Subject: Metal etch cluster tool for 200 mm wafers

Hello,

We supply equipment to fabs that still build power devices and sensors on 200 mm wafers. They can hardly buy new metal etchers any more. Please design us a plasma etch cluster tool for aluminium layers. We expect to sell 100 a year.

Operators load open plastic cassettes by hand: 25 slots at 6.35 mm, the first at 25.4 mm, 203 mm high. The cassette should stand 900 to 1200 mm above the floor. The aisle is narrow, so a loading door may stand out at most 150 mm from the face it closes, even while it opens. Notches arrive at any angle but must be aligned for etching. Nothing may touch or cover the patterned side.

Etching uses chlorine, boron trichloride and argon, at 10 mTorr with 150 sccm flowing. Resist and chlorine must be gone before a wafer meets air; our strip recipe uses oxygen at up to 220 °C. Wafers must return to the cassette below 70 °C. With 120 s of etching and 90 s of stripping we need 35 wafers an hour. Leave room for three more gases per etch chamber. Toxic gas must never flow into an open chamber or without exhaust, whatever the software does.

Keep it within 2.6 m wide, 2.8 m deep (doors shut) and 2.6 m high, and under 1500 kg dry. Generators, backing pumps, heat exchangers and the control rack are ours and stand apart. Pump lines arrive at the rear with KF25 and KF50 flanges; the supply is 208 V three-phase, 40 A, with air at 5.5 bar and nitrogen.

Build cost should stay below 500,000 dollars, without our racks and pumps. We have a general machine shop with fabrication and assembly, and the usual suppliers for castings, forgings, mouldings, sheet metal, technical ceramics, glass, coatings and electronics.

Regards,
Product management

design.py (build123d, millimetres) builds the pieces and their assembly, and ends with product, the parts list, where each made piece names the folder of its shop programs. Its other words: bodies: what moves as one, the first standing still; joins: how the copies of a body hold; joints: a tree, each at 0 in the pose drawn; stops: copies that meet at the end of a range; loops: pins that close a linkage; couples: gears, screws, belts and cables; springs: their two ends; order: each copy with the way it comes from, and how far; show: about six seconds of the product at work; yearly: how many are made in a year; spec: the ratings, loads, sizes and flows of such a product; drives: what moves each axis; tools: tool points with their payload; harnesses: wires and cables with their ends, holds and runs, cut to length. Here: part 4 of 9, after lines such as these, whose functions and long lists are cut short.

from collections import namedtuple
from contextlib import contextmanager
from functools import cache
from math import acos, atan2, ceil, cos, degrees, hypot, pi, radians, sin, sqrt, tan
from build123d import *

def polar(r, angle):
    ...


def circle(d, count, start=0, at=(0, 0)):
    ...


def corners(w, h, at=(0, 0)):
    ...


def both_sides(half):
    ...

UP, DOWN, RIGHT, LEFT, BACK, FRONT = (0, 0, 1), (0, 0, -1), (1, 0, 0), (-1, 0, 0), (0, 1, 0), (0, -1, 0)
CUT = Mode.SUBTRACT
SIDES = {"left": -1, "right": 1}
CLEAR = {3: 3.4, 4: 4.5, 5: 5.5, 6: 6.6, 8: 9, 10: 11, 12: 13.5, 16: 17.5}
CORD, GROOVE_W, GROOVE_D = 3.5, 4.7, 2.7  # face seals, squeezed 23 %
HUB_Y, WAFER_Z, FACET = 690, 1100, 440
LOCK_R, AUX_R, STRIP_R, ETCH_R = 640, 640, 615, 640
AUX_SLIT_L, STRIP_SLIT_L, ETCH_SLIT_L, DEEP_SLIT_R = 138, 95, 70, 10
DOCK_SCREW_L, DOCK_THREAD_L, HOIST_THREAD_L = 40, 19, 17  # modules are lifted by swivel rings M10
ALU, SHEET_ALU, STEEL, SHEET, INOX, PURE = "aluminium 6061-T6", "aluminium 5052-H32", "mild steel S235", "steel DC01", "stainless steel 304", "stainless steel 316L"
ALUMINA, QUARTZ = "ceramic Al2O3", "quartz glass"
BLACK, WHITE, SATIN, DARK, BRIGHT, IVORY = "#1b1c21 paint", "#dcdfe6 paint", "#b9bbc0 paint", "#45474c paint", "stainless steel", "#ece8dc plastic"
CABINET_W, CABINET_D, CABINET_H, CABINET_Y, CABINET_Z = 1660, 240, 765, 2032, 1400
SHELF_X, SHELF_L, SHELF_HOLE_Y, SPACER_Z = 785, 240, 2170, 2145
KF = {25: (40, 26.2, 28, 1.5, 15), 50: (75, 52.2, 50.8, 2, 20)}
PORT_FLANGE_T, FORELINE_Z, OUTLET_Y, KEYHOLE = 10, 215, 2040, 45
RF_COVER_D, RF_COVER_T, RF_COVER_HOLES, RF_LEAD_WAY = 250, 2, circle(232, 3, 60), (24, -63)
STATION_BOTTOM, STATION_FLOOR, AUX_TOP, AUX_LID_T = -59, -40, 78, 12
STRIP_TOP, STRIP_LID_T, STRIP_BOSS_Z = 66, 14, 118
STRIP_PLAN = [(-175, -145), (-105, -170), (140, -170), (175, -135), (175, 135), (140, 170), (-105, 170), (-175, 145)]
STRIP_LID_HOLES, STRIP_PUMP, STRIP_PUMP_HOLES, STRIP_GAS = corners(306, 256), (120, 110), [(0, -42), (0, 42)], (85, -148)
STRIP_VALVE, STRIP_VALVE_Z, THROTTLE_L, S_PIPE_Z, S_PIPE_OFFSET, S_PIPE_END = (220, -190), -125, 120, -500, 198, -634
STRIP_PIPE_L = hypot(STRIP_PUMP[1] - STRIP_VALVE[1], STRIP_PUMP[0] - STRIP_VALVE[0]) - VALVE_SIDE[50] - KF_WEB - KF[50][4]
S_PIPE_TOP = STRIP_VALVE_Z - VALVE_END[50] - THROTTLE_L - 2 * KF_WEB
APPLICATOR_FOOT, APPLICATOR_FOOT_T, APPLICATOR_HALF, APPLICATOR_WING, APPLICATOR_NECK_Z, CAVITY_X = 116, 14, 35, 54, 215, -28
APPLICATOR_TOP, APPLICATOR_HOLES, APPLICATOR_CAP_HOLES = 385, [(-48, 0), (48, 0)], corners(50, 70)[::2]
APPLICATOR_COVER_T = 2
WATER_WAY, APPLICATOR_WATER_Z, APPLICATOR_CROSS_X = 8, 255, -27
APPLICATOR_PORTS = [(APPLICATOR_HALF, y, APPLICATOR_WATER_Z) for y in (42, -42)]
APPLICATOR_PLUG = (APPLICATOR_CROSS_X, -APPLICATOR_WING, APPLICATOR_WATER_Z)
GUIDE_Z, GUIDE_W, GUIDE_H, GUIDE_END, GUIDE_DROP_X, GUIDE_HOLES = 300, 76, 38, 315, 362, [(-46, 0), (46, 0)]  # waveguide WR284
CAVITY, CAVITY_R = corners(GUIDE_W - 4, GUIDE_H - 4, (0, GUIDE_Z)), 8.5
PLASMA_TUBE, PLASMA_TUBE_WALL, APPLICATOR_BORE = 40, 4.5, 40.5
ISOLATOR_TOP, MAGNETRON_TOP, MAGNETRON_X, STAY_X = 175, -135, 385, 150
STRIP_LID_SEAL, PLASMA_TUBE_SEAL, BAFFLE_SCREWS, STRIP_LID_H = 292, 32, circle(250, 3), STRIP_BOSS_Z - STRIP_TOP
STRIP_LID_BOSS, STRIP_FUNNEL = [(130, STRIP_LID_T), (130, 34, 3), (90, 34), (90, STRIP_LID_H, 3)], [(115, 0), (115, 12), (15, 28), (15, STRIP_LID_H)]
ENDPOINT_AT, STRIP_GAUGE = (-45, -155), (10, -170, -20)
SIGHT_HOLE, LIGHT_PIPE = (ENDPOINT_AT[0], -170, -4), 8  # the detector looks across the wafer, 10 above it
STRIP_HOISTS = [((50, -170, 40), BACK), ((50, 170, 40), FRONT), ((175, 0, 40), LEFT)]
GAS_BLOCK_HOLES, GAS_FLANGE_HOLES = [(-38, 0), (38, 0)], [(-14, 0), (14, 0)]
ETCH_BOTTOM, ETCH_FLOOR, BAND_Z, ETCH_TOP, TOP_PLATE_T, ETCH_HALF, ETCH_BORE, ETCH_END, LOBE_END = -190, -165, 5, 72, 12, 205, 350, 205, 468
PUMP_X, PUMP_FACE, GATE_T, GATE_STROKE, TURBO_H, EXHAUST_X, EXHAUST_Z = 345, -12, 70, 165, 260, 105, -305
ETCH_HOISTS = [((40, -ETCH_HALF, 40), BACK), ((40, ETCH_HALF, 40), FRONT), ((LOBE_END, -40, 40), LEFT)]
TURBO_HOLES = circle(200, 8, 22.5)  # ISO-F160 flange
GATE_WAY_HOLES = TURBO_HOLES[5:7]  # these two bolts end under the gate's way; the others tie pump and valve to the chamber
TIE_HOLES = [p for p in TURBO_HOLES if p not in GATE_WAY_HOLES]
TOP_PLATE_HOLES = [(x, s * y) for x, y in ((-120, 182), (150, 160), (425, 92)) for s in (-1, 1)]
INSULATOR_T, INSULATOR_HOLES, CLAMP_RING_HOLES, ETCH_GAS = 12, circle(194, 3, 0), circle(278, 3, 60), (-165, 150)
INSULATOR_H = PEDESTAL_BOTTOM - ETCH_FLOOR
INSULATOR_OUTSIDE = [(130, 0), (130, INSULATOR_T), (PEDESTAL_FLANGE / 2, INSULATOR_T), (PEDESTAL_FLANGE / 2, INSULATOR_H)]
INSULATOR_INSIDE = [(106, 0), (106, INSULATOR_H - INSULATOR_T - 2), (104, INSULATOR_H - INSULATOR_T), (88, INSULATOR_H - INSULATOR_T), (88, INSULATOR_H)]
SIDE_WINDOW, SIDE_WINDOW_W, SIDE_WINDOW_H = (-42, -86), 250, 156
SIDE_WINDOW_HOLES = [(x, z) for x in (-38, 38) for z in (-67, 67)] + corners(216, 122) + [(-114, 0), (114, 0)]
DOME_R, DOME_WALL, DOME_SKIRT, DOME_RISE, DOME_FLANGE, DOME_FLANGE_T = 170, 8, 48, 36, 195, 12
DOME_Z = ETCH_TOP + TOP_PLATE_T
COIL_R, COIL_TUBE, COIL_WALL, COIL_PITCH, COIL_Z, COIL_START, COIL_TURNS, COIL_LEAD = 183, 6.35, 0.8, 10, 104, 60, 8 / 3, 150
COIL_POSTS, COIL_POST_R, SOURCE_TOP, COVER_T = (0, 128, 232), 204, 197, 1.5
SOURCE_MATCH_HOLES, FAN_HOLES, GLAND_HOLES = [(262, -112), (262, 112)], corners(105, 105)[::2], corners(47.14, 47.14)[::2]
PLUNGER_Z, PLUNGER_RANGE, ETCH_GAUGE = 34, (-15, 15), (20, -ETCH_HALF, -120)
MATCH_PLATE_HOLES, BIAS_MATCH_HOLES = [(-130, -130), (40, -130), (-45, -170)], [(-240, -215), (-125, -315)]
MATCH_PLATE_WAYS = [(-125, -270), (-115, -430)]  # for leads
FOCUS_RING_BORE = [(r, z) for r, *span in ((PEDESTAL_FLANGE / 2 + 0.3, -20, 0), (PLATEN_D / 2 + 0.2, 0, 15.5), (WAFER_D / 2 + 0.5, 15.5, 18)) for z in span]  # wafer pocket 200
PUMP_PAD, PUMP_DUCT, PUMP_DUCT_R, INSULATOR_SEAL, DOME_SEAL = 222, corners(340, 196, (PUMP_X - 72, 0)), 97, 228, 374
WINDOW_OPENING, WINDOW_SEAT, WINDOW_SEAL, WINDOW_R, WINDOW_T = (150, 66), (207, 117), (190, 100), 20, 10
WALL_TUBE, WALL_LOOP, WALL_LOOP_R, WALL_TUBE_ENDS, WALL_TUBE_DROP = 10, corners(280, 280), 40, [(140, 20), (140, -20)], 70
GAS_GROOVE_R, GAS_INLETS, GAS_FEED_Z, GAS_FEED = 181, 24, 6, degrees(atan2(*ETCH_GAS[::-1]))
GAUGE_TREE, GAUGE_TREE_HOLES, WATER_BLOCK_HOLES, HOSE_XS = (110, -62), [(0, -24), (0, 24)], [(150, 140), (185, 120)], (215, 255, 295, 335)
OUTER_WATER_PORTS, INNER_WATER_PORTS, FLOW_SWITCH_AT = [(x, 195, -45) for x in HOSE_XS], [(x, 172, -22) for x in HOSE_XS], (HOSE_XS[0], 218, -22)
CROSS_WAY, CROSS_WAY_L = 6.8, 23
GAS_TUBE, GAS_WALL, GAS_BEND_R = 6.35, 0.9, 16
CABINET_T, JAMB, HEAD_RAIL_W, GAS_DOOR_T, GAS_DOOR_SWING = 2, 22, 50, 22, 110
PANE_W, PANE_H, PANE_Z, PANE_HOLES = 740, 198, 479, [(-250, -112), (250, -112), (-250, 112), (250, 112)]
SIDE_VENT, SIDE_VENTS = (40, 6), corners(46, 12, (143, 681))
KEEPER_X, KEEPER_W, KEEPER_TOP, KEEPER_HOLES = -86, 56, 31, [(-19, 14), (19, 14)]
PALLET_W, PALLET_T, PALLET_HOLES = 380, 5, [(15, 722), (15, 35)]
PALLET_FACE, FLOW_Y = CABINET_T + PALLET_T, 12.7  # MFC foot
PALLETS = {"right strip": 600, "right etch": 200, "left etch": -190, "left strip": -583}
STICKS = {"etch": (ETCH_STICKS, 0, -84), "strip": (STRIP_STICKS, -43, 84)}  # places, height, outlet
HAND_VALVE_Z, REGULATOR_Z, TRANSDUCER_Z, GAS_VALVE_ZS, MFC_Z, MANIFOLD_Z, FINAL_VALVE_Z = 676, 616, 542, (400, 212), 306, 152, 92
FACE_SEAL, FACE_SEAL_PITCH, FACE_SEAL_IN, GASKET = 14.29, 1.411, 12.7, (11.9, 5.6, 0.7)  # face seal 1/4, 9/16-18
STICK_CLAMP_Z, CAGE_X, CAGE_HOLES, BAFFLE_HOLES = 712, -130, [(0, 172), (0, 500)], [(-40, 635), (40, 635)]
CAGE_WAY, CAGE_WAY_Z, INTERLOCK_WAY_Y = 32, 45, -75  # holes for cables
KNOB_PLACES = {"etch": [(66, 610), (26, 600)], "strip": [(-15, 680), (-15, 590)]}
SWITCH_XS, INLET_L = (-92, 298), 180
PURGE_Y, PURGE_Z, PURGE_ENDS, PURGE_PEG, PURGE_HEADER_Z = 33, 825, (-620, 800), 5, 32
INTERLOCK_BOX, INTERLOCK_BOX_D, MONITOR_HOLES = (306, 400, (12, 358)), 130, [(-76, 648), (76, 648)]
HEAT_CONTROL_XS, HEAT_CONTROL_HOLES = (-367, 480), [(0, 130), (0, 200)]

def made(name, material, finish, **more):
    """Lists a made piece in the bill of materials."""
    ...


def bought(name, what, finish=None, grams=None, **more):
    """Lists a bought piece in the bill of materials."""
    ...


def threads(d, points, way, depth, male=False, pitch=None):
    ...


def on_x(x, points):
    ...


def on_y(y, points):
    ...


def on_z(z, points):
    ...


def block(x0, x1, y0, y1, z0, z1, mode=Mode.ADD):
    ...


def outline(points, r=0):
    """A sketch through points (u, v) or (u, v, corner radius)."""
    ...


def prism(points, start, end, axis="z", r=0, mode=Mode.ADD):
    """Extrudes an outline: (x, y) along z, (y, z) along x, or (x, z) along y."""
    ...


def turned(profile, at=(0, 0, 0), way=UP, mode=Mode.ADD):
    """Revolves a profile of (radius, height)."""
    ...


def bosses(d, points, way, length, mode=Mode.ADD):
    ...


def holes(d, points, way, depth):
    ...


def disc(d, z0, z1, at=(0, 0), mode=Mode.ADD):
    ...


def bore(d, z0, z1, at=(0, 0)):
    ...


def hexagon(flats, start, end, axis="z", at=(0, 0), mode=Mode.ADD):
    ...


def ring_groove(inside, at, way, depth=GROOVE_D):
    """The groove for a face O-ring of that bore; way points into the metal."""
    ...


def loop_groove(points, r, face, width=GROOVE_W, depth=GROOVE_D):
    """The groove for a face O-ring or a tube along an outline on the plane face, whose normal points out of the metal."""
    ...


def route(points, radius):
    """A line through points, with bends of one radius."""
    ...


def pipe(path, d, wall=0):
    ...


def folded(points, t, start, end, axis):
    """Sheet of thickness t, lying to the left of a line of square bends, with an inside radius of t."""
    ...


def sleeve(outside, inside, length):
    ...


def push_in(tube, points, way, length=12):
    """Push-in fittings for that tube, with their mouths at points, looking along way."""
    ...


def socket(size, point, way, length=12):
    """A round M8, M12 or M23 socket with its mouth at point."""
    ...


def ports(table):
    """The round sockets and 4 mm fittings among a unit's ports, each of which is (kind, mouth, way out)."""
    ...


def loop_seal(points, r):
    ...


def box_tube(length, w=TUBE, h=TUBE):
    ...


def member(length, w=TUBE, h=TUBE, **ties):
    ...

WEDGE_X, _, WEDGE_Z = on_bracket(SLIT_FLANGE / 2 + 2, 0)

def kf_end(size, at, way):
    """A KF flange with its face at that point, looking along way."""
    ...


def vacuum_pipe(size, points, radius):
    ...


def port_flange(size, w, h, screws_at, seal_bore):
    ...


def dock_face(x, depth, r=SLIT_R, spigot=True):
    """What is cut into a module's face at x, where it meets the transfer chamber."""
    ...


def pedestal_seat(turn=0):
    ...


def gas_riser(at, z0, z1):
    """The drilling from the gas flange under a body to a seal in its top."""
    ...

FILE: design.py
@made("Strip body", ALU, "aluminium")
def make_strip_body():
    port = dock_face(FACET - STRIP_R, STRIP_SLIT_L, DEEP_SLIT_R)
    with BuildPart() as part:
        prism(STRIP_PLAN, STATION_BOTTOM, STRIP_TOP)
        bore(280, STATION_FLOOR, STRIP_TOP)
        add(port, mode=CUT)
        pedestal_seat()
        ring_groove(STRIP_LID_SEAL, (0, 0, STRIP_TOP), DOWN)
        holes(6, on_z(STRIP_TOP, STRIP_LID_HOLES), DOWN, 16)
        bore(52, STATION_BOTTOM, 40, STRIP_PUMP)
        holes(6, [(Pos(*STRIP_PUMP) * Rot(0, 0, 45) * Pos(*p)).position for p in on_z(STATION_BOTTOM, STRIP_PUMP_HOLES)], UP, 15)
        gas_riser(STRIP_GAS, STATION_BOTTOM, STRIP_TOP)
        holes(12, [(*ENDPOINT_AT, STATION_BOTTOM)], UP, 17)
        bore(LIGHT_PIPE + 0.5, STATION_BOTTOM, SIGHT_HOLE[2] + LIGHT_PIPE, ENDPOINT_AT)
        holes(LIGHT_PIPE, [SIGHT_HOLE], BACK, 60)
        for at, way in STRIP_HOISTS:
            holes(10, [at], way, HOIST_THREAD_L)
        holes(12, [STRIP_GAUGE], BACK, 60)
    return part.part


@made("Strip lid", ALU, "aluminium", threads=threads(6, [(STAY_X, 0, STRIP_LID_T)], DOWN, 10))
def make_strip_lid():
    top = STRIP_LID_H
    with BuildPart() as part:
        prism(STRIP_PLAN, 0, STRIP_LID_T, r=3)
        turned([(0, STRIP_LID_T), *STRIP_LID_BOSS, (0, top)])
        turned([(0, 0), *STRIP_FUNNEL, (0, top)], mode=CUT)
        ring_groove(PLASMA_TUBE_SEAL, (0, 0, top), DOWN)
        holes(CLEAR[6], on_z(0, STRIP_LID_HOLES), UP, STRIP_LID_T)
        holes(4, on_z(0, BAFFLE_SCREWS), UP, 11)
        holes(6, on_z(top, APPLICATOR_HOLES), DOWN, 15)
        bore(4, 0, STRIP_LID_T, STRIP_GAS)
        holes(4, [(STRIP_GAS[0] + x, STRIP_GAS[1] + y, STRIP_LID_T) for x, y in GAS_BLOCK_HOLES], DOWN, 11)
        holes(6, [(STAY_X, 0, STRIP_LID_T)], DOWN, 10)
    return part.part


@made("Gas baffle", ALU, "aluminium")
def make_gas_baffle():
    with BuildPart() as part:
        disc(264, -4, 0)
        holes(CLEAR[4], on_z(0, BAFFLE_SCREWS), DOWN, 4)
        holes(5, on_z(0, [p for k in range(1, 5) for p in circle(50 * k, 6 * k)]), DOWN, 4)
    return part.part


@made("Applicator", ALU, "black paint")
def make_applicator():
    """The magnetron's water passes round three sides of the tube: with 1 kW in the wall, the seals at its ends stay under 90 C."""
    half = APPLICATOR_HALF
    with BuildPart() as part:
        disc(APPLICATOR_FOOT, STRIP_BOSS_Z, STRIP_BOSS_Z + APPLICATOR_FOOT_T)
        block(-half, half, -half, half, STRIP_BOSS_Z, APPLICATOR_NECK_Z)
        block(-half, half, -APPLICATOR_WING, APPLICATOR_WING, APPLICATOR_NECK_Z, APPLICATOR_TOP)
        bore(APPLICATOR_BORE, STRIP_BOSS_Z, APPLICATOR_TOP)
        prism(CAVITY, CAVITY_X, half, "x", r=CAVITY_R, mode=CUT)
        holes(5, [(half, y, GUIDE_Z + z) for y, z in GUIDE_HOLES], LEFT, 14)
        holes(12, APPLICATOR_PORTS, LEFT, 15)
        holes(WATER_WAY - 0.5, APPLICATOR_PORTS, LEFT, half - APPLICATOR_CROSS_X)
        holes(WATER_WAY, [APPLICATOR_PLUG], BACK, 2 * APPLICATOR_WING - 7)
        holes(CLEAR[6], on_z(STRIP_BOSS_Z, APPLICATOR_HOLES), UP, APPLICATOR_FOOT_T)
        holes(5, on_z(APPLICATOR_TOP, APPLICATOR_CAP_HOLES), DOWN, 14)
    return part.part


@made("Plasma tube", QUARTZ, "clear")
def make_plasma_tube():
    return sleeve(PLASMA_TUBE, PLASMA_TUBE - 2 * PLASMA_TUBE_WALL, APPLICATOR_TOP - STRIP_BOSS_Z)


@made("Applicator cap", PURE, BRIGHT)
def make_applicator_cap():
    with BuildPart() as part:
        block(-35, 35, -45, 45, 0, 14)
        prism(corners(48, 48), 14, 68, r=4)
        bore(6.4, 0, 68)
        ring_groove(PLASMA_TUBE_SEAL, (0, 0, 0), UP)
        holes(CLEAR[5], on_z(0, APPLICATOR_CAP_HOLES), UP, 14)
    return part.part


@made("Applicator cover", SHEET_ALU, "#2e2e32 paint")
def make_applicator_cover():
    """Front, sides and top, with a flap that hangs over the waveguide."""
    w, d, low, t = 70, 48, -188, APPLICATOR_COVER_T
    with BuildPart() as part:
        folded([(d, w), (-d, w), (-d, -w), (d, -w)], t, low, -t, "z")
        folded([(d, GUIDE_Z + GUIDE_H / 2 - APPLICATOR_TOP - 2), (d, t), (-d, t), (-d, low)], t, 2 * t - w, w - 2 * t, "y")
        prism(corners(50, 50), 0, t, r=4, mode=CUT)
        holes(CLEAR[5], on_z(0, APPLICATOR_CAP_HOLES), UP, t)
    return part.part


TUNER_PORTS = {"bus": ("M12 4", (207, 94.5, 190), BACK)}


@bought("Microwave tuner", "automatic three-stub tuner WR284, 2.45 GHz, 24 V", "#232327 paint", 6500, threads=threads(5, [(GUIDE_END, y, z) for y, z in GUIDE_HOLES], LEFT, 8))
def make_microwave_tuner():
    with BuildPart() as part:
        block(35, GUIDE_END, -GUIDE_W / 2, GUIDE_W / 2, -GUIDE_H / 2, GUIDE_H / 2)
        for x0, x1 in ((35, 40), (GUIDE_END - 8, GUIDE_END)):
            prism(corners(106, 50), x0, x1, "x", r=6)
        block(130, 285, -30, 30, GUIDE_H / 2, 26)
        prism(corners(195, 165, (207, 0)), 26, 231, r=3)
        for s in (-1, 1):
            bosses(12, [(x, s * 82, z) for x in (160, 207, 254) for z in (50, 80)], (0, s, 0), 4)
        block(35, GUIDE_END, 2 - GUIDE_W / 2, GUIDE_W / 2 - 2, 2 - GUIDE_H / 2, GUIDE_H / 2 - 2, CUT)
        holes(CLEAR[5], on_x(35, GUIDE_HOLES), RIGHT, 5)
        holes(5, on_x(GUIDE_END, GUIDE_HOLES), LEFT, 8)
        ports(TUNER_PORTS)
    return part.part


@made("Tuner stay", ALU, "black paint", threads=threads(6, [(0, 0, -2)], DOWN, 6.5, True))
def make_tuner_stay():
    with BuildPart() as part:
        disc(16, 0, GUIDE_Z - GUIDE_H / 2 - STRIP_TOP - STRIP_LID_T)
        turned([(0, -8.5), (2.4, -8.5), (3, -7.9), (3, -2), (2.3, -2), (2.3, 0), (0, 0)])
    return part.part


@bought("Waveguide bend", "waveguide E-bend WR284, aluminium", "#232327 paint", 600)
def make_waveguide_bend():
    x, z = GUIDE_DROP_X - GUIDE_END, ISOLATOR_TOP - GUIDE_Z
    with BuildPart() as part:
        prism(corners(106, 50), 0, 8, "x", r=6)
        prism(corners(50, 106, (x, 0)), z, z + 8, r=6)
        for wall, mode in ((0, Mode.ADD), (2, CUT)):
            h, w = GUIDE_H / 2 - wall, GUIDE_W / 2 - wall
            prism([(0, h), (x + h, h, 30 + h), (x + h, z), (x - h, z), (x - h, -h, 30 - h), (0, -h)], -w, w, "y", mode=mode)
        holes(CLEAR[5], on_x(0, GUIDE_HOLES), RIGHT, 8)
        holes(CLEAR[5], [(x, y, z) for y, _ in GUIDE_HOLES], UP, 8)
    return part.part


@bought("Isolator", "microwave isolator WR284 with coupler and dry load, 1.5 kW", "#232327 paint", 4200, threads=threads(5, [(0, y, 0) for y, _ in GUIDE_HOLES], DOWN, 8))
def make_isolator():
    x, z = MAGNETRON_X - GUIDE_DROP_X, MAGNETRON_TOP - ISOLATOR_TOP
    with BuildPart() as part:
        prism(corners(50, 106), -8, 0, r=6)
        block(-GUIDE_H / 2, GUIDE_H / 2, -GUIDE_W / 2, GUIDE_W / 2, -70, -8)
        bosses(20, [(0, 0, -24)], RIGHT, 56)
        block(-25, 52, -55, 55, -190, -65)
        block(x - GUIDE_H / 2, x + GUIDE_H / 2, -GUIDE_W / 2, GUIDE_W / 2, z, -190)
        for level in (-238, z):
            prism(corners(56, 106, (x, 0)), level, level + 8, r=6)
        holes(5, [(0, y, 0) for y, _ in GUIDE_HOLES], DOWN, 8)
        holes(CLEAR[5], [(x, y, z) for y, _ in GUIDE_HOLES], UP, 8)
    return part.part


MAGNETRON_TAILS = [(40, y, -360) for y in (-30, 30)]
MAGNETRON_PORTS = {"lead": ("lead", (-25.5, 0, -250), LEFT), "supply": ("fitting", MAGNETRON_TAILS[0], DOWN), "return": ("fitting", MAGNETRON_TAILS[1], DOWN)}


@bought("Magnetron head", "magnetron head 2.45 GHz 1500 W, water cooled, with launcher and high-voltage lead", "#232327 paint", 7500, threads=threads(5, [(0, y, 0) for y, _ in GUIDE_HOLES], DOWN, 10))
def make_magnetron_head():
    with BuildPart() as part:
        prism([(-30, 0), (30, 0), (42, -40, 30), (42, -140), (-30, -140)], -53, 53, "y")
        block(30, 118, -30, 30, -44, 20)
        block(-32, 70, -60, 60, -160, -140)
        block(-15, 45, -45, 45, -178, -160)
        prism(corners(85, 120, (17, 0)), -330, -178, r=8)
        bosses(14, MAGNETRON_TAILS, UP, 30)
        holes(8, MAGNETRON_TAILS, UP, 30)
        holes(5, [(0, y, 0) for y, _ in GUIDE_HOLES], DOWN, 10)
    return part.part


ENDPOINT_PORTS = {name: (kind, (x, -15, -217), DOWN) for name, kind, x in (("bus", "M12 4", -40), ("lift", "M8 4", -13), ("manometer", "M8 4", 13), ("tuner", "M12 4", 40))}


@bought("Endpoint detector", "optical endpoint detector in its box, with RS-485 hub and sensor inputs, 24 V, side-looking sapphire light pipe in a sealed swivel stem M12", "#c3c6cc paint", 700,
        threads=threads(12, [(0, 0, 0)], UP, 14, True))
def make_endpoint_detector():
    eye = SIGHT_HOLE[2] - STATION_BOTTOM
    with BuildPart() as part:
        disc(LIGHT_PIPE, 0, eye + LIGHT_PIPE)
        split(bisect_by=Plane((0, 0, eye), z_dir=(0, 1, -1)))  # the mirror face
        disc(12, 0, 14)
        hexagon(22, -8, 0)
        disc(18, -60, 0)
        prism(corners(110, 50, (0, -15)), -205, -60, r=4)
        ports(ENDPOINT_PORTS)
    return part.part


FINAL_VALVE_PORTS = {"A": ("fitting", (0, -26, 30), FRONT)}


@bought("Final valve block", "block of two air-operated diaphragm valves with one pilot port, 316L, with base seal", "#9db4dd paint", 650, material=PURE)
def make_final_valve_block():
    with BuildPart() as part:
        block(-45, 45, -14, 14, 0, 8)
        block(-32, 32, -14, 14, 8, 50)
        for x in (-19, 19):
            turned([(0, 50), (9, 50), (9, 76), (13, 76), (13, 112, 2), (0, 112)], (x, 0, 0))
        bore(4, 0, 50)
        holes(CLEAR[4], on_z(0, GAS_BLOCK_HOLES), UP, 8)
        ports(FINAL_VALVE_PORTS)
    return part.part


APPLICATOR_FEED = [(*STRIP_GAS, STRIP_TOP + STRIP_LID_T + 50), (*STRIP_GAS, APPLICATOR_TOP + 130), (0, 0, APPLICATOR_TOP + 130), (0, 0, APPLICATOR_TOP + 55)]


@made("Applicator feed", PURE, BRIGHT)
def make_applicator_feed():
    with BuildPart() as part:
        pipe(route(APPLICATOR_FEED, GAS_BEND_R), GAS_TUBE, GAS_WALL)
    return part.part


@made("Strip port flange", INOX, BRIGHT)
def make_strip_port_flange():
    return port_flange(50, 72, 104, STRIP_PUMP_HOLES, 57)


STRIP_STUB_L = STATION_BOTTOM - PORT_FLANGE_T - STRIP_VALVE_Z
S_PIPE = [(0, 0, S_PIPE_TOP - KF[50][4]), (0, 0, S_PIPE_Z + 20), (S_PIPE_OFFSET, 0, S_PIPE_Z - 20), (S_PIPE_OFFSET, 0, S_PIPE_END)], 76  # the slope gives room for the bender's clamp


def mitred_tube(length):
    """One leg of a welded elbow, of that length on its axis; the mitre rises toward +x."""
    tube, wall = KF[50][2:4]
    with BuildPart() as part:
        disc(tube, 0, length + tube)
        bore(tube - 2 * wall, 0, length + tube)
        split(bisect_by=Plane((0, 0, length), z_dir=(1, 0, -1)))
    return part.part


@made("Strip pump stub", INOX, BRIGHT)
def make_strip_pump_stub():
    return mitred_tube(STRIP_STUB_L)


@made("Strip pump tube", INOX, BRIGHT)
def make_strip_pump_tube():
    return mitred_tube(STRIP_PIPE_L)


@made("Strip S-pipe", INOX, BRIGHT)
def make_strip_s_pipe():
    return vacuum_pipe(50, *S_PIPE)


THROTTLE, THROTTLE_SOCKET = "KF50 butterfly throttle valve with geared stepper motor and built-in RS-485 drive, 24 V 1.5 A", (0, -158, -40)


@bought("Throttle valve", THROTTLE, "aluminium", 2400)
def make_throttle_valve():
    with BuildPart() as part:
        prism(corners(76, 72), -48, 48, "y", r=10)
        disc(54, 20 - THROTTLE_L / 2, THROTTLE_L / 2 - 20)
        bosses(30, [(0, -48, 0)], FRONT, 80)
        for y in (-66, -130):
            block(-36, 36, y - 6, y, -40, 40)
        bosses(8, on_y(-70, corners(58, 66)), FRONT, 62)
        prism(corners(57, 57), -180, -136, "y", r=6)
        socket(12, THROTTLE_SOCKET, DOWN)
        bore(47, -THROTTLE_L / 2, THROTTLE_L / 2)
        holes(8.05, [(0, 34, 0)], FRONT, 100)
        for way in (UP, DOWN):
            kf_end(50, (0, 0, way[2] * THROTTLE_L / 2), way)
    return part.part


@bought("Throttle vane", THROTTLE, BRIGHT, 60)
def make_throttle_vane():
    with BuildPart() as part:
        disc(46.5, -1, 1)
        bosses(8, [(0, 33.9, 0)], FRONT, 99.8)
    return part.part


# ---------------------------------------------------------------- Etch chambers
ETCH_PLAN = both_sides([(FACET - ETCH_R, 175, 6), (-172, ETCH_HALF, 6), (85, ETCH_HALF, 6), (425, 123, 120), (LOBE_END, 62, 6)])  # the chamber with the lobe over its pump port


ETCH_SEAL = both_sides([(-186, 186, 180), (60, 186, 120), (190, 108, 30), (452, 108, 100)])

@made("Etch body", ALU, DARK)
def make_etch_body():
    port = dock_face(FACET - ETCH_R, ETCH_SLIT_L, DEEP_SLIT_R)
    with BuildPart() as part:
        prism(ETCH_PLAN, ETCH_BOTTOM, ETCH_TOP)
        block(ETCH_END, 500, -250, 250, ETCH_BOTTOM, BAND_Z, CUT)
        disc(PUMP_PAD, PUMP_FACE, BAND_Z, (PUMP_X, 0))
        bore(ETCH_BORE, ETCH_FLOOR, ETCH_TOP)
        prism(PUMP_DUCT, PLUNGER_Z + PLUNGER_RANGE[0], ETCH_TOP, r=PUMP_DUCT_R, mode=CUT)
        bore(153, PUMP_FACE, ETCH_TOP, (PUMP_X, 0))
        holes(10, [(PUMP_X + x, y, PUMP_FACE) for x, y in TIE_HOLES], UP, 20)
        bore(210, ETCH_BOTTOM, ETCH_FLOOR)
        holes(4, on_z(ETCH_BOTTOM, RF_COVER_HOLES), UP, 11)
        for at, way in ETCH_HOISTS:
            holes(10, [at], way, HOIST_THREAD_L)
        ring_groove(INSULATOR_SEAL, (0, 0, ETCH_FLOOR), DOWN)
        loop_groove(WALL_LOOP, WALL_LOOP_R, Plane((0, 0, ETCH_BOTTOM), z_dir=DOWN), WALL_TUBE - 0.1, WALL_TUBE)
        holes(6, on_z(ETCH_FLOOR, CLAMP_RING_HOLES), DOWN, 15)
        add(port, mode=CUT)
        loop_groove(ETCH_SEAL, 0, Plane.XY.offset(ETCH_TOP))
        holes(6, on_z(ETCH_TOP, TOP_PLATE_HOLES), DOWN, 15)
        gas_riser(ETCH_GAS, ETCH_BOTTOM, ETCH_TOP)
        prism(corners(*WINDOW_OPENING, SIDE_WINDOW), ETCH_HALF / 2, ETCH_HALF, "y", r=WINDOW_R, mode=CUT)
        prism(corners(*WINDOW_SEAT, SIDE_WINDOW), ETCH_HALF - WINDOW_T, ETCH_HALF, "y", r=WINDOW_R + 5, mode=CUT)
        loop_groove(corners(*WINDOW_SEAL), WINDOW_R, side_window(ETCH_HALF - WINDOW_T))
        holes(4, [(SIDE_WINDOW[0] + x, ETCH_HALF, SIDE_WINDOW[1] + z) for x, z in SIDE_WINDOW_HOLES], FRONT, 11)
        holes(6, on_x(ETCH_END, MATCH_PLATE_HOLES), LEFT, 15)
        holes(16, [(ETCH_END, *GAUGE_TREE)], LEFT, 90)
        holes(5, [(ETCH_END, GAUGE_TREE[0] + y, GAUGE_TREE[1] + z) for y, z in GAUGE_TREE_HOLES], LEFT, 13)
        holes(12, [ETCH_GAUGE], BACK, 60)
        holes(8, on_z(ETCH_BOTTOM, WATER_BLOCK_HOLES), UP, 18)
    return part.part


def side_window(y):
    return Plane((SIDE_WINDOW[0], y, SIDE_WINDOW[1]), x_dir=LEFT, z_dir=BACK)


def wall_tube_way():
    first, last = WALL_TUBE_ENDS
    return [(*first, -WALL_TUBE_DROP), *on_z(WALL_TUBE / 2, [first, *WALL_LOOP[2:], *WALL_LOOP[:2], last]), (*last, -WALL_TUBE_DROP)]


@made("Wall tube", "copper", "copper")
def make_wall_tube():
    """Pressed into the body's underside; the water in it holds the wall at its temperature."""
    with BuildPart() as part:
        pipe(route(wall_tube_way(), WALL_LOOP_R), WALL_TUBE, 1)
    return part.part


@bought("Etch body seal", "O-ring FKM 530 x 3.5", "black rubber", 30, material="rubber FKM")
def make_etch_body_seal():
    return loop_seal(ETCH_SEAL, 0)


@bought("Side window seal", "O-ring FKM 170 x 3.5", "black rubber", 10, material="rubber FKM")
def make_side_window_seal():
    return loop_seal(corners(*WINDOW_SEAL), WINDOW_R)


@made("Side window", QUARTZ, "#a39fa8 paint")
def make_side_window():
    with BuildPart() as part:
        prism(corners(WINDOW_SEAT[0] - 1, WINDOW_SEAT[1] - 1), 0, WINDOW_T, r=WINDOW_R + 5)
    return part.part


@made("Side window frame", ALU, "black paint")
def make_side_window_frame():
    with BuildPart() as part:
        prism(corners(SIDE_WINDOW_W, SIDE_WINDOW_H), 0, 8, r=26)
        prism(corners(194, 104), 0, 8, r=20, mode=CUT)
        holes(CLEAR[4], on_z(0, SIDE_WINDOW_HOLES), UP, 8)
        holes(8, on_z(4, SIDE_WINDOW_HOLES), UP, 4)
    return part.part


@made("Cathode insulator", ALUMINA, IVORY)
def make_cathode_insulator():
    with BuildPart() as part:
        turned(INSULATOR_OUTSIDE + INSULATOR_INSIDE[::-1])
        holes(7.5, on_z(INSULATOR_H, INSULATOR_HOLES), DOWN, INSULATOR_T)
    return part.part


@made("Insulator clamp ring", ALU, DARK)
def make_insulator_clamp_ring():
    with BuildPart() as part:
        turned([(130.5, 0), (148, 0), (148, 20), (119, 20), (119, INSULATOR_T), (130.5, INSULATOR_T)])
        holes(CLEAR[6], on_z(0, CLAMP_RING_HOLES), UP, 20)
    return part.part


@made("Focus ring", QUARTZ, "clear")
def make_focus_ring():
    with BuildPart() as part:
        turned([(126, -20), (126, 18), *FOCUS_RING_BORE[::-1]])
    return part.part


@made("Etch top plate", ALU, "aluminium")
def make_etch_top_plate():
    with BuildPart() as part:
        prism(ETCH_PLAN, 0, TOP_PLATE_T)
        bore(2 * DOME_R, 0, TOP_PLATE_T)
        turned(corners(GROOVE_W, 8, (GAS_GROOVE_R, TOP_PLATE_T - 4)), mode=CUT)  # the gas groove, capped by the dome
        with Locations((0, 0, TOP_PLATE_T)), PolarLocations(DOME_R + 5, GAS_INLETS):
            Box(12, 3.2, 0.8, mode=CUT)
        ring_groove(DOME_SEAL, (0, 0, TOP_PLATE_T), DOWN)
        bore(4, 0, 8, ETCH_GAS)
        holes(3, [(*polar(GAS_GROOVE_R, GAS_FEED), GAS_FEED_Z)], (*ETCH_GAS, 0), 100)
        holes(CLEAR[6], on_z(0, TOP_PLATE_HOLES), UP, TOP_PLATE_T)
        holes(11, on_z(TOP_PLATE_T, TOP_PLATE_HOLES), DOWN, 6.5)
        bore(12.1, 0, TOP_PLATE_T, (PUMP_X, 0))
        bore(16, TOP_PLATE_T - 3.3, TOP_PLATE_T, (PUMP_X, 0))
        holes(4, on_z(TOP_PLATE_T, SOURCE_MATCH_HOLES + [(PUMP_X + x, y) for x, y in GLAND_HOLES]), DOWN, 9)
        holes(5, on_z(TOP_PLATE_T, [polar(COIL_POST_R, a) for a in COIL_POSTS]), DOWN, 8.4)
    return part.part


@bought("Sealing plug", "expander sealing plug 3 x 5, stainless", BRIGHT, 0.25)
def make_sealing_plug():
    """Drawn as set: its ball has spread the sleeve into the wall of the hole."""
    return sleeve(3.08, 0, 5)


@bought("Large sealing plug", "expander sealing plug 8 x 7, stainless", BRIGHT, 2.5)
def make_large_sealing_plug():
    return sleeve(8.08, 0, 7)


@made("Dome", ALUMINA, IVORY)
def make_dome():
    with BuildPart() as part:
        with BuildSketch(Plane.XZ):
            for grow, mode in ((DOME_WALL, Mode.ADD), (0, CUT)):
                with Locations((0, DOME_SKIRT)):
                    Ellipse(DOME_R + grow, DOME_RISE + grow, mode=mode)
                Rectangle(2 * (DOME_R + grow), DOME_SKIRT, align=(Align.CENTER, Align.MIN), mode=mode)
            with Locations((DOME_R, 0)):
                Rectangle(DOME_FLANGE - DOME_R, DOME_FLANGE_T, align=Align.MIN)
            Rectangle(DOME_FLANGE, 200, align=Align.MIN, mode=Mode.INTERSECT)
        revolve(axis=Axis.Z)
    return part.part


@cache
def coil_path():
    """The turns round the dome's skirt, between two straight leads to the match."""
    helix = Rot(0, 0, COIL_START) * Edge.make_helix(COIL_PITCH, COIL_PITCH * COIL_TURNS, COIL_R)
    first, last = (Vector(*polar(COIL_LEAD, COIL_START + 90 + 360 * turns)) for turns in (0, COIL_TURNS))
    return [Edge.make_line(helix @ 0 - first, helix @ 0), helix, Edge.make_line(helix @ 1, helix @ 1 + last)]


@made("Source coil", "copper", "copper")
def make_source_coil():
    with BuildPart() as part:
        pipe(Wire(coil_path()), COIL_TUBE, COIL_WALL)
    return part.part


def coil_post(angle):
    """A comb, notched where the coil's turns pass at that angle."""
    r, top = COIL_R - COIL_POST_R - 2, SOURCE_TOP - COVER_T - DOME_Z
    turns = [k + (angle - COIL_START) % 360 / 360 for k in range(3)]
    with BuildPart() as part:
        prism([(DOME_FLANGE - COIL_POST_R + 2.5, 0), (10, 0), (10, top), (r, top), (r, DOME_FLANGE_T), (DOME_FLANGE - COIL_POST_R + 2.5, DOME_FLANGE_T, 2.5)], -9, 9, "y")
        with BuildSketch(Plane.XZ), Locations(*[(r, COIL_Z - DOME_Z + COIL_PITCH * turn) for turn in turns if turn < COIL_TURNS]):
            SlotCenterToCenter(4, COIL_TUBE + 0.2)
        extrude(amount=9, both=True, mode=CUT)
        bore(8, 0, top)
    return part.part


COIL_POST_NAMES = ("Coil post", "Second coil post", "Third coil post")


@made("Coil post", "PTFE", "white plastic")
def make_coil_post():
    return coil_post(COIL_POSTS[0])


@made("Second coil post", "PTFE", "white plastic")
def make_second_coil_post():
    return coil_post(COIL_POSTS[1])


@made("Third coil post", "PTFE", "white plastic")
def make_third_coil_post():
    return coil_post(COIL_POSTS[2])


SOURCE_MATCH_PORTS = {"RF": ("lead", (320, 70, 50), RIGHT), "bus": ("lead", (300, -70, 28), RIGHT), "fan": ("lead", (300, -45, 75), RIGHT)}


@bought("Source match", "automatic RF matching network 2 MHz 2000 W, two motor-driven capacitors, 24 V, with cover interlock and RF, bus and fan leads", "aluminium", 2600, material="copper")
def make_source_match():
    first, _, last = coil_path()
    with BuildPart() as part:
        block(232, 300, -104, 104, 0, 100)
        block(250, 274, -120, 120, 0, 4)
        disc(8, 100, SOURCE_TOP - COVER_T - DOME_Z, (262, 60))  # RF is cut when the roof lifts off this plunger
        for end, way in ((first @ 0, -(first % 0)), (last @ 1, last % 1)):
            bosses(12, [end + Vector(0, 0, COIL_Z - DOME_Z)], way, 18)
        bosses(18, [SOURCE_MATCH_PORTS["RF"][1]], LEFT, 20)
        holes(CLEAR[4], on_z(0, SOURCE_MATCH_HOLES), UP, 4)
    return part.part


@made("Source skirt", SHEET_ALU, WHITE)
def make_source_skirt():
    """One of two like halves; their notches form the window for the leads."""
    half = (SOURCE_TOP - COVER_T - DOME_Z) / 2
    line = outline(ETCH_PLAN).wire()
    with BuildPart() as part:
        extrude(Face(line.offset_2d(-1), [line.offset_2d(-1 - COVER_T)]), half, both=True)
        split(bisect_by=Plane.ZX)
        prism(corners(26, 88), PUMP_X, 500, "x", r=12, mode=CUT)
    return part.part


@made("Source roof", SHEET_ALU, WHITE)
def make_source_roof():
    with BuildPart() as part:
        extrude(Face(outline(ETCH_PLAN).wire().offset_2d(-1)), COVER_T, dir=DOWN)
        holes(12, on_z(0, [p for k in (2, 3) for p in circle(32 * k, 6 * k)] + circle(300, 24) + circle(140, 12, at=(PUMP_X + 30, 0))), DOWN, COVER_T)
        holes(CLEAR[5], on_z(0, [polar(COIL_POST_R, a) for a in COIL_POSTS]), DOWN, COVER_T)
        holes(CLEAR[4], on_z(0, FAN_HOLES), DOWN, COVER_T)
    return part.part


FAN_PORTS = {"socket": ("Micro-Fit 2", (60, -40, 7.5), RIGHT)}


@bought("Source fan", "fan 120 x 120 x 15, 24 V 4 W", "white plastic", 130, threads=threads(4, on_z(0, FAN_HOLES), UP, 15))
def make_source_fan():
    with BuildPart() as part:
        prism(corners(120, 120), 0, 15, r=8)
        bore(114, 0, 15)
        disc(42, 0, 15)
        with Locations((0, 0, 8)), PolarLocations(39, 7):
            Box(40, 20, 1.5, rotation=(30, 0, 0))
        holes(4, on_z(0, FAN_HOLES), UP, 15)
    return part.part


@made("Throttle plunger", ALU, DARK)
def make_throttle_plunger():
    with BuildPart() as part:
        turned([(0, -22), (40, -22), (75, 0), (81, 0), (81, 6), (14, 6), (14, 14), (4, 14), (4, -4), (0, -4)])
    return part.part


PLUNGER_DRIVE, PLUNGER_LEAD = "captive linear stepper actuator NEMA 23 with built-in RS-485 drive and lead, 24 V 1.5 A, stroke 30, 400 N, self-locking lead screw", (36, 0, 85)


@bought("Plunger drive", PLUNGER_DRIVE, "black paint", 900)
def make_plunger_drive():
    with BuildPart() as part:
        prism(corners(57, 57), 0, 5, r=4)
        disc(52, 5, 100)
        bosses(12, [PLUNGER_LEAD], LEFT, 12)
        bore(12.05, 0, 20)
        bore(20, 20, 30 + PLUNGER_RANGE[1] - PLUNGER_RANGE[0])
        holes(CLEAR[4], on_z(0, GLAND_HOLES), UP, 5)
    return part.part


@bought("Plunger stem", PLUNGER_DRIVE, BRIGHT, 90, threads=threads(8, [(0, 0, PLUNGER_Z + 14 - DOME_Z)], DOWN, 14, True))
def make_plunger_stem():
    end = PLUNGER_Z + 14 - DOME_Z
    with BuildPart() as part:
        turned([(0, end - 14), (4, end - 14), (4, end), (6, end), (6, 35), (9.95, 35), (9.95, 45), (0, 45)])
    return part.part


GATE_VALVE, GATE_AIR_PORTS = "gate valve ISO-F160, 70 face to face, air operated, with face seals", [(x, -278, -62) for x in (-60, 60)]


@bought("Gate valve", GATE_VALVE, "aluminium", 8000, threads=threads(10, on_z(-GATE_T, GATE_WAY_HOLES), UP, 20))
def make_gate_valve():
    with BuildPart() as part:
        disc(225, -GATE_T, 0)
        block(-104, 104, -260, 0, -54, -16)
        bosses(36, [(x, -260, -GATE_T / 2) for x in (-60, 60)], FRONT, 30)
        push_in(4, GATE_AIR_PORTS, DOWN)
        bore(153, -GATE_T, 0)
        prism(corners(166.2, 166 + GATE_STROKE, (0, -GATE_STROKE / 2)), -43, -27, r=80, mode=CUT)
        holes(CLEAR[10], on_z(0, TIE_HOLES), DOWN, GATE_T)
        holes(10, on_z(-GATE_T, GATE_WAY_HOLES), UP, 20)
    return part.part


@bought("Gate", GATE_VALVE, BRIGHT, 900)
def make_gate():
    with BuildPart() as part:
        prism(corners(166, 166), -42.95, -27.05, r=81)
    return part.part


TURBO, TURBO_SOCKET = "turbomolecular pump ISO-F160, 600 l/s, magnetic bearings, corrosion proof, 36000 rpm, with built-in RS-485 converter, 140 V 500 W", (0, 0, -TURBO_H - 12)


@bought("Turbo pump", TURBO, BRIGHT, 17000)
def make_turbo_pump():
    level = EXHAUST_Z - PUMP_FACE + GATE_T
    with BuildPart() as part:
        turned([(0, -TURBO_H), (84, -TURBO_H, 6), (84, -185), (88, -185), (88, -170), (82, -170), (82, -16), (112.5, -16), (112.5, 0), (76.5, 0), (76.5, -236), (25, -236), (25, -150), (0, -150)])
        socket(23, TURBO_SOCKET, DOWN)
        bore(20.1, -230, -150)
        bore(32, -230, -219.9)
        bosses(KF[25][2], [(78, 0, level)], RIGHT, EXHAUST_X - 78 - KF[25][4])
        holes(25, [(60, 0, level)], RIGHT, 60)
        kf_end(25, (EXHAUST_X, 0, level), RIGHT)
        holes(CLEAR[10], on_z(0, TURBO_HOLES), DOWN, 16)
    return part.part


@bought("Turbo rotor", TURBO, "aluminium", 3500)
def make_turbo_rotor():
    with BuildPart() as part:
        stages = [p for k in range(8) for p in ((36, -20 - 16 * k), (75, -20 - 16 * k), (75, -26 - 16 * k), (36, -26 - 16 * k))]
        turned([(0, -12), (30, -12), *stages, (36, -148), (10, -148), (10, -220), (15.9, -220), (15.9, -229.9), (0, -229.9)])
        with Locations((0, 0, -80)), PolarLocations(60, 12):
            Box(40, 10, 130, mode=CUT)
    return part.part


@made("Match plate", INOX, BRIGHT)
def make_match_plate():
    with BuildPart() as part:
        prism([(-150, -110), (60, -110), (60, -545), (-255, -545), (-255, -195), (-150, -195)], 0, 3, "x", r=6)
        holes(CLEAR[6], on_x(0, MATCH_PLATE_HOLES + BIAS_MATCH_HOLES), RIGHT, 3)
        holes(25, on_x(0, MATCH_PLATE_WAYS), RIGHT, 3)
    return part.part


BIAS_MATCH_PORTS = {"RF": ("lead", (60, -184, -361), DOWN), "output": ("lead", (0, *MATCH_PLATE_WAYS[0]), LEFT),
                    **{name: (kind, (x, y, -351.5), DOWN) for name, kind, x, y in
                       (("bus", "M12 4", 100, -245), ("source", "M12 4", 100, -210), ("switch", "M8 4", 100, -125), ("manometer", "M8 4", 30, -245), ("lift", "M8 4", 40, -125))}}


@bought("Bias match", "automatic RF matching network 13.56 MHz 1000 W with chuck supply, RS-485 hub, sensor inputs and two coaxial leads, 24 V", "#323236 paint", 4200, threads=threads(6, on_x(0, BIAS_MATCH_HOLES), RIGHT, 14))
def make_bias_match():
    with BuildPart() as part:
        prism(corners(155, 195, (-184, -242)), 0, 125, "x", r=3)
        bosses(36, on_x(125, [*corners(100, 100, (-184, -228)), (-184, -228)]), RIGHT, 4)
        bosses(20, [BIAS_MATCH_PORTS["RF"][1]], UP, 22)
        holes(6, on_x(0, BIAS_MATCH_HOLES), RIGHT, 14)
        ports(BIAS_MATCH_PORTS)
    return part.part


GAUGE_TREE_PORTS = {"lead": ("lead", (45, 90, 7), DOWN), "interlock": ("lead", (65, 90, 7), DOWN)}


@bought("Gauge tree", "KF25 multi-port cross on a sealed foot, capped, with a two-pole pressure switch that closes 5 mbar below the room", "chrome", 1100)
def make_gauge_tree():
    x, y = 105, 90
    with BuildPart() as part:
        prism(corners(40, 64), 0, 8, "x", r=12)
        pipe(route([(8, 0, 0), (40, 0, 0), (x, y, 0)], 25), 20, 2)
        disc(25, -76, 105, (x, y))
        bosses(42, [(x, y, -82), (x, y, 105)], UP, 7)
        for way, z, d in (((-0.3, 1, 0), 52, 42), ((1, 0.4, 0), 4, 30)):
            bosses(18, [(x, y, z)], way, 40)
            bosses(d, [Vector(x, y, z) + Vector(way).normalized() * 40], way, 7)
        bosses(22, [(x, y, 18)], LEFT, 75)
        holes(16, [(0, 0, 0)], RIGHT, 8)
        bore(22, -74, 103, (x, y))
        holes(16, [(x, y, 0)], (40 - x, -y, 0), 20)
        holes(CLEAR[5], on_x(0, GAUGE_TREE_HOLES), RIGHT, 8)
    return part.part


MANOMETER_PORTS = {"bus": ("M8 4", (0, 0, 66), UP)}


@bought("Manometer", "heated capacitance manometer, 24 V, M12 stem with seal", BRIGHT, 500, threads=threads(12, [(0, 0, 0)], DOWN, 14, True))
def make_manometer():
    with BuildPart() as part:
        turned([(0, -14), (6, -14), (6, 0), (11, 0), (11, 12), (25, 12), (25, 54, 3), (0, 54)])
        bore(5, -14, 12)
        ports(MANOMETER_PORTS)
    return part.part


@made("Water block", ALU, "aluminium")
def make_water_block():
    with BuildPart() as part:
        prism([(135, 105), (200, 105), (200, 172), (355, 172), (355, 218), (135, 218)], -45, 0, r=5)
        holes(CLEAR[8], on_z(0, WATER_BLOCK_HOLES), DOWN, 45)
        holes(15, on_z(-12, WATER_BLOCK_HOLES), DOWN, 45)
        for mouths, way, depth, thread, core in ((OUTER_WATER_PORTS, UP, 28, 12, 10.3), (INNER_WATER_PORTS, BACK, CROSS_WAY_L, 8, CROSS_WAY)):
            holes(core, mouths, way, depth)
            holes(thread, mouths, way, thread + 2)
        holes(CROSS_WAY, [FLOW_SWITCH_AT], FRONT, CROSS_WAY_L)
        holes(8, [FLOW_SWITCH_AT], FRONT, 14)
    return part.part


FLOW_SWITCH_PORTS = {"lead": ("lead", (45, 36, -32), RIGHT)}


@bought("Flow switch", "calorimetric coolant flow switch in its box, 24 V 60 mA, three-wire PNP, wetted probe on a sealed swivel stem M8", "#c9cacc paint", 350, threads=threads(8, [(0, 0, 0)], FRONT, 12, True))
def make_flow_switch():
    with BuildPart() as part:
        prism(corners(58, 85, (0, -32)), 0, 62, "y", r=4)
        bosses(20, [(0, 62, -42)], BACK, 10)
        bosses(18, [FLOW_SWITCH_PORTS["lead"][1]], LEFT, 16)
        bosses(8, [(0, 0, 0)], FRONT, 12)
        bosses(4, [(0, 0, 0)], FRONT, CROSS_WAY_L)  # its tip stands in the cathode's water
    return part.part


# ---------------------------------------------------------------- Gas cabinet
def outlet_x(name):
    return PALLETS[name] + STICKS[name.split()[1]][2]


@made("Cabinet shell", SHEET, WHITE)
def make_cabinet_shell():
    half = CABINET_W / 2 - CABINET_T
    with BuildPart() as part:
        folded([(0, CABINET_H), (0, 0), (CABINET_D, 0), (CABINET_D, JAMB)], CABINET_T, -half, half, "x")
        block(KEEPER_X - KEEPER_W / 2, KEEPER_X + KEEPER_W / 2, CABINET_D - CABINET_T, CABINET_D, JAMB, KEEPER_TOP)
        holes(CLEAR[5], [(KEEPER_X + x, CABINET_D, z) for x, z in KEEPER_HOLES], FRONT, CABINET_T)
        holes(CLEAR[10], [(s * SHELF_X, 0, SPACER_Z - CABINET_Z) for s in (-1, 1)], BACK, CABINET_T)
        holes(CLEAR[10], [(s * SHELF_X, SHELF_HOLE_Y - CABINET_Y, 0) for s in (-1, 1)], UP, CABINET_T)
        holes(CLEAR[6], [(at + x, 0, z) for at in PALLETS.values() for x, z in PALLET_HOLES], BACK, CABINET_T)
        holes(CLEAR[5], on_y(0, MONITOR_HOLES + [(PALLETS[f"{hand} strip"] + CAGE_X + x, z) for hand in SIDES for x, z in CAGE_HOLES]), BACK, CABINET_T)
        holes(CAGE_WAY, [(PALLETS[f"{hand} strip"] + CAGE_X, 0, CAGE_WAY_Z) for hand in SIDES], BACK, CABINET_T)
        holes(22, [(outlet_x(name), PALLET_FACE + FLOW_Y, 0) for name in PALLETS], UP, CABINET_T)
        holes(CLEAR[4], [(at + x, y, 0) for at in HEAT_CONTROL_XS for x, y in HEAT_CONTROL_HOLES], UP, CABINET_T)
    return part.part


@made("Cabinet side", SHEET, WHITE)
def make_cabinet_side():
    with BuildPart() as part:
        prism(corners(CABINET_D, CABINET_H, (CABINET_D / 2, CABINET_H / 2)), -CABINET_T / 2, CABINET_T / 2, "x", r=4)
        for at in SIDE_VENTS:
            prism(corners(*SIDE_VENT, at), -CABINET_T, CABINET_T, "x", r=2, mode=CUT)
    return part.part


@made("Cabinet jamb", STEEL, WHITE)
def make_cabinet_jamb():
    return member(CABINET_H - 2 * JAMB, JAMB, JAMB)


@made("Cabinet head rail", STEEL, WHITE)
def make_cabinet_head_rail():
    half = CABINET_W / 2 - CABINET_T
    with BuildPart() as part:
        box_tube(2 * half, HEAD_RAIL_W, JAMB)
        holes(5, [(-5, 0, half + x) for x in SWITCH_XS], FRONT, JAMB)
    return part.part


@made("Cabinet door", SHEET, WHITE)
def make_cabinet_door():
    w, z0, z1, relief = CABINET_W / 4 - 2, 6, CABINET_H - 6, 2 * CABINET_T
    with BuildPart() as part:
        folded([(w, 0), (w, GAS_DOOR_T), (-w, GAS_DOOR_T), (-w, 0)], CABINET_T, z0 + relief, z1 - relief, "z")
        folded([(0, z0), (GAS_DOOR_T, z0), (GAS_DOOR_T, z1), (0, z1)], CABINET_T, relief - w, w - relief, "x")
        prism(corners(PANE_W, PANE_H, (0, PANE_Z)), 0, GAS_DOOR_T, "y", r=6, mode=CUT)
        holes(4, [(x, GAS_DOOR_T, PANE_Z + z) for x, z in PANE_HOLES], FRONT, CABINET_T)
    return part.part


@made("Door stiffener", SHEET, WHITE)
def make_door_stiffener():
    with BuildPart() as part:
        folded([(0, 83), (-16, 83), (-16, 0), (0, 0)], CABINET_T, -375, 375, "x")
    return part.part


@made("Door pane", "PC", "clear")
def make_door_pane():
    with BuildPart() as part:
        prism(corners(PANE_W + 30, PANE_H + 50), -5, 0, "y", r=6)
        holes(CLEAR[5], on_y(0, PANE_HOLES), FRONT, 5)
    return part.part


HANDLE_WAY, HANDLE_BEND_R, HANDLE_D = [(0, 0, -55), (0, 36, -55), (0, 36, 55), (0, 0, 55)], 14, 8


@made("Door handle", INOX, BRIGHT)
def make_door_handle():
    with BuildPart() as part:
        pipe(route(HANDLE_WAY, HANDLE_BEND_R), HANDLE_D)
    return part.part


HINGE = "weld-on friction hinge with a stop at 110 degrees"


@bought("Hinge frame leaf", HINGE, WHITE, 70, material=STEEL)
def make_hinge_frame_leaf():
    with BuildPart() as part:
        prism([(-8, -36), (0, -36), polar(15, 90 - GAS_DOOR_SWING), (0, 0), (-8, -9)], -35, 35)
        disc(12, -35, 35)
        bore(12.4, -15.1, 15.1)
        disc(6, -35, 35)
    return part.part


@bought("Hinge door leaf", HINGE, WHITE, 40, material=STEEL)
def make_hinge_door_leaf():
    with BuildPart() as part:
        block(-10, 0, 0, 10, -15, 15)
        disc(12, -15, 15)
        bore(6.05, -15, 15)
    return part.part


def stick_screws(sticks):
    return min(sticks) + 20, max(sticks) - 20


def pallet(kind):
    sticks, drop, _ = STICKS[kind]
    with BuildPart() as part:
        prism(corners(PALLET_W, 715, (0, 375)), -PALLET_T, 0, "y", r=5)
        holes(6, on_y(0, PALLET_HOLES), FRONT, PALLET_T)
        holes(PURGE_PEG, on_y(0, KNOB_PLACES[kind]), FRONT, PALLET_T)
        holes(4, [(x, 0, z + drop) for x in stick_screws(sticks) for z in (MANIFOLD_Z + 7, STICK_CLAMP_Z)], FRONT, PALLET_T)
        if kind == "strip":
            holes(4, [(CAGE_X + x, 0, z) for x, z in CAGE_HOLES + BAFFLE_HOLES], FRONT, PALLET_T)
            holes(CAGE_WAY, [(CAGE_X, 0, CAGE_WAY_Z)], FRONT, PALLET_T)
        else:
            holes(4, [(x - PALLETS[f"{hand} etch"], 0, z) for hand, (x, z) in zip(SIDES, MONITOR_HOLES)], FRONT, PALLET_T)
    return part.part


@made("Etch pallet", SHEET_ALU, WHITE)
def make_etch_pallet():
    return pallet("etch")


@made("Strip pallet", SHEET_ALU, WHITE)
def make_strip_pallet():
    return pallet("strip")


def seal_threads(male, tips):
    """Face seal ends, each with its bead at (x, z)."""
    return [t for x, z in tips for t in threads(FACE_SEAL, [(x, 0, z)], DOWN if (z > 0) == male else UP, FACE_SEAL_IN, male, FACE_SEAL_PITCH)]


def male_ends(tips):
    """Each comes with its nickel gasket, which a retainer holds on the bead."""
    outside, inside, t = GASKET
    for x, z in tips:
        way = 1 if z > 0 else -1
        bosses(9, [(x, 0, 0)], (0, 0, way), abs(z))
        bosses(FACE_SEAL, [(x, 0, z - way * t)], (0, 0, -way), FACE_SEAL_IN + 1)
        bosses(outside, [(x, 0, z)], (0, 0, -way), t)
        holes(inside, [(x, 0, z)], (0, 0, -way), t)
        holes(4.6, [(x, 0, 0)], (0, 0, way), abs(z))


GAS_STICK = "welded gas stick 1/4, 316L: hand valve, regulator, 24 V transducer with display, filter, face seal with retained gasket"


@bought("Gas inlet stick", GAS_STICK, "#2f3f5f plastic", 1100, material=PURE, threads=seal_threads(True, [(0, -110)]))
def make_gas_inlet_stick():
    valve, regulator = HAND_VALVE_Z - TRANSDUCER_Z, REGULATOR_Z - TRANSDUCER_Z
    with BuildPart() as part:
        bosses(25, [(0, -FLOW_Y, 0)], BACK, 100)
        block(-17, 17, 85, 120, -20, 20)
        turned([(0, -FLOW_Y), (16, -FLOW_Y), (16, 45), (10, 55), (10, 85), (15, 85), (15, 115, 2), (8, 115), (8, 112), (0, 112)], (0, 0, regulator), BACK)
        turned([(0, -FLOW_Y), (14, -FLOW_Y), (14, 25), (8, 25), (8, 85), (17, 85), (17, 110, 4), (0, 110)], (0, 0, valve), BACK)
        disc(GAS_TUBE, 0, valve + INLET_L)
        for z in (regulator - 36, regulator + 18):
            hexagon(19.05, z, z + 18)
        disc(19, -88, -38)
        male_ends([(0, -110)])
        bore(4.6, 0, valve + INLET_L)
    return part.part
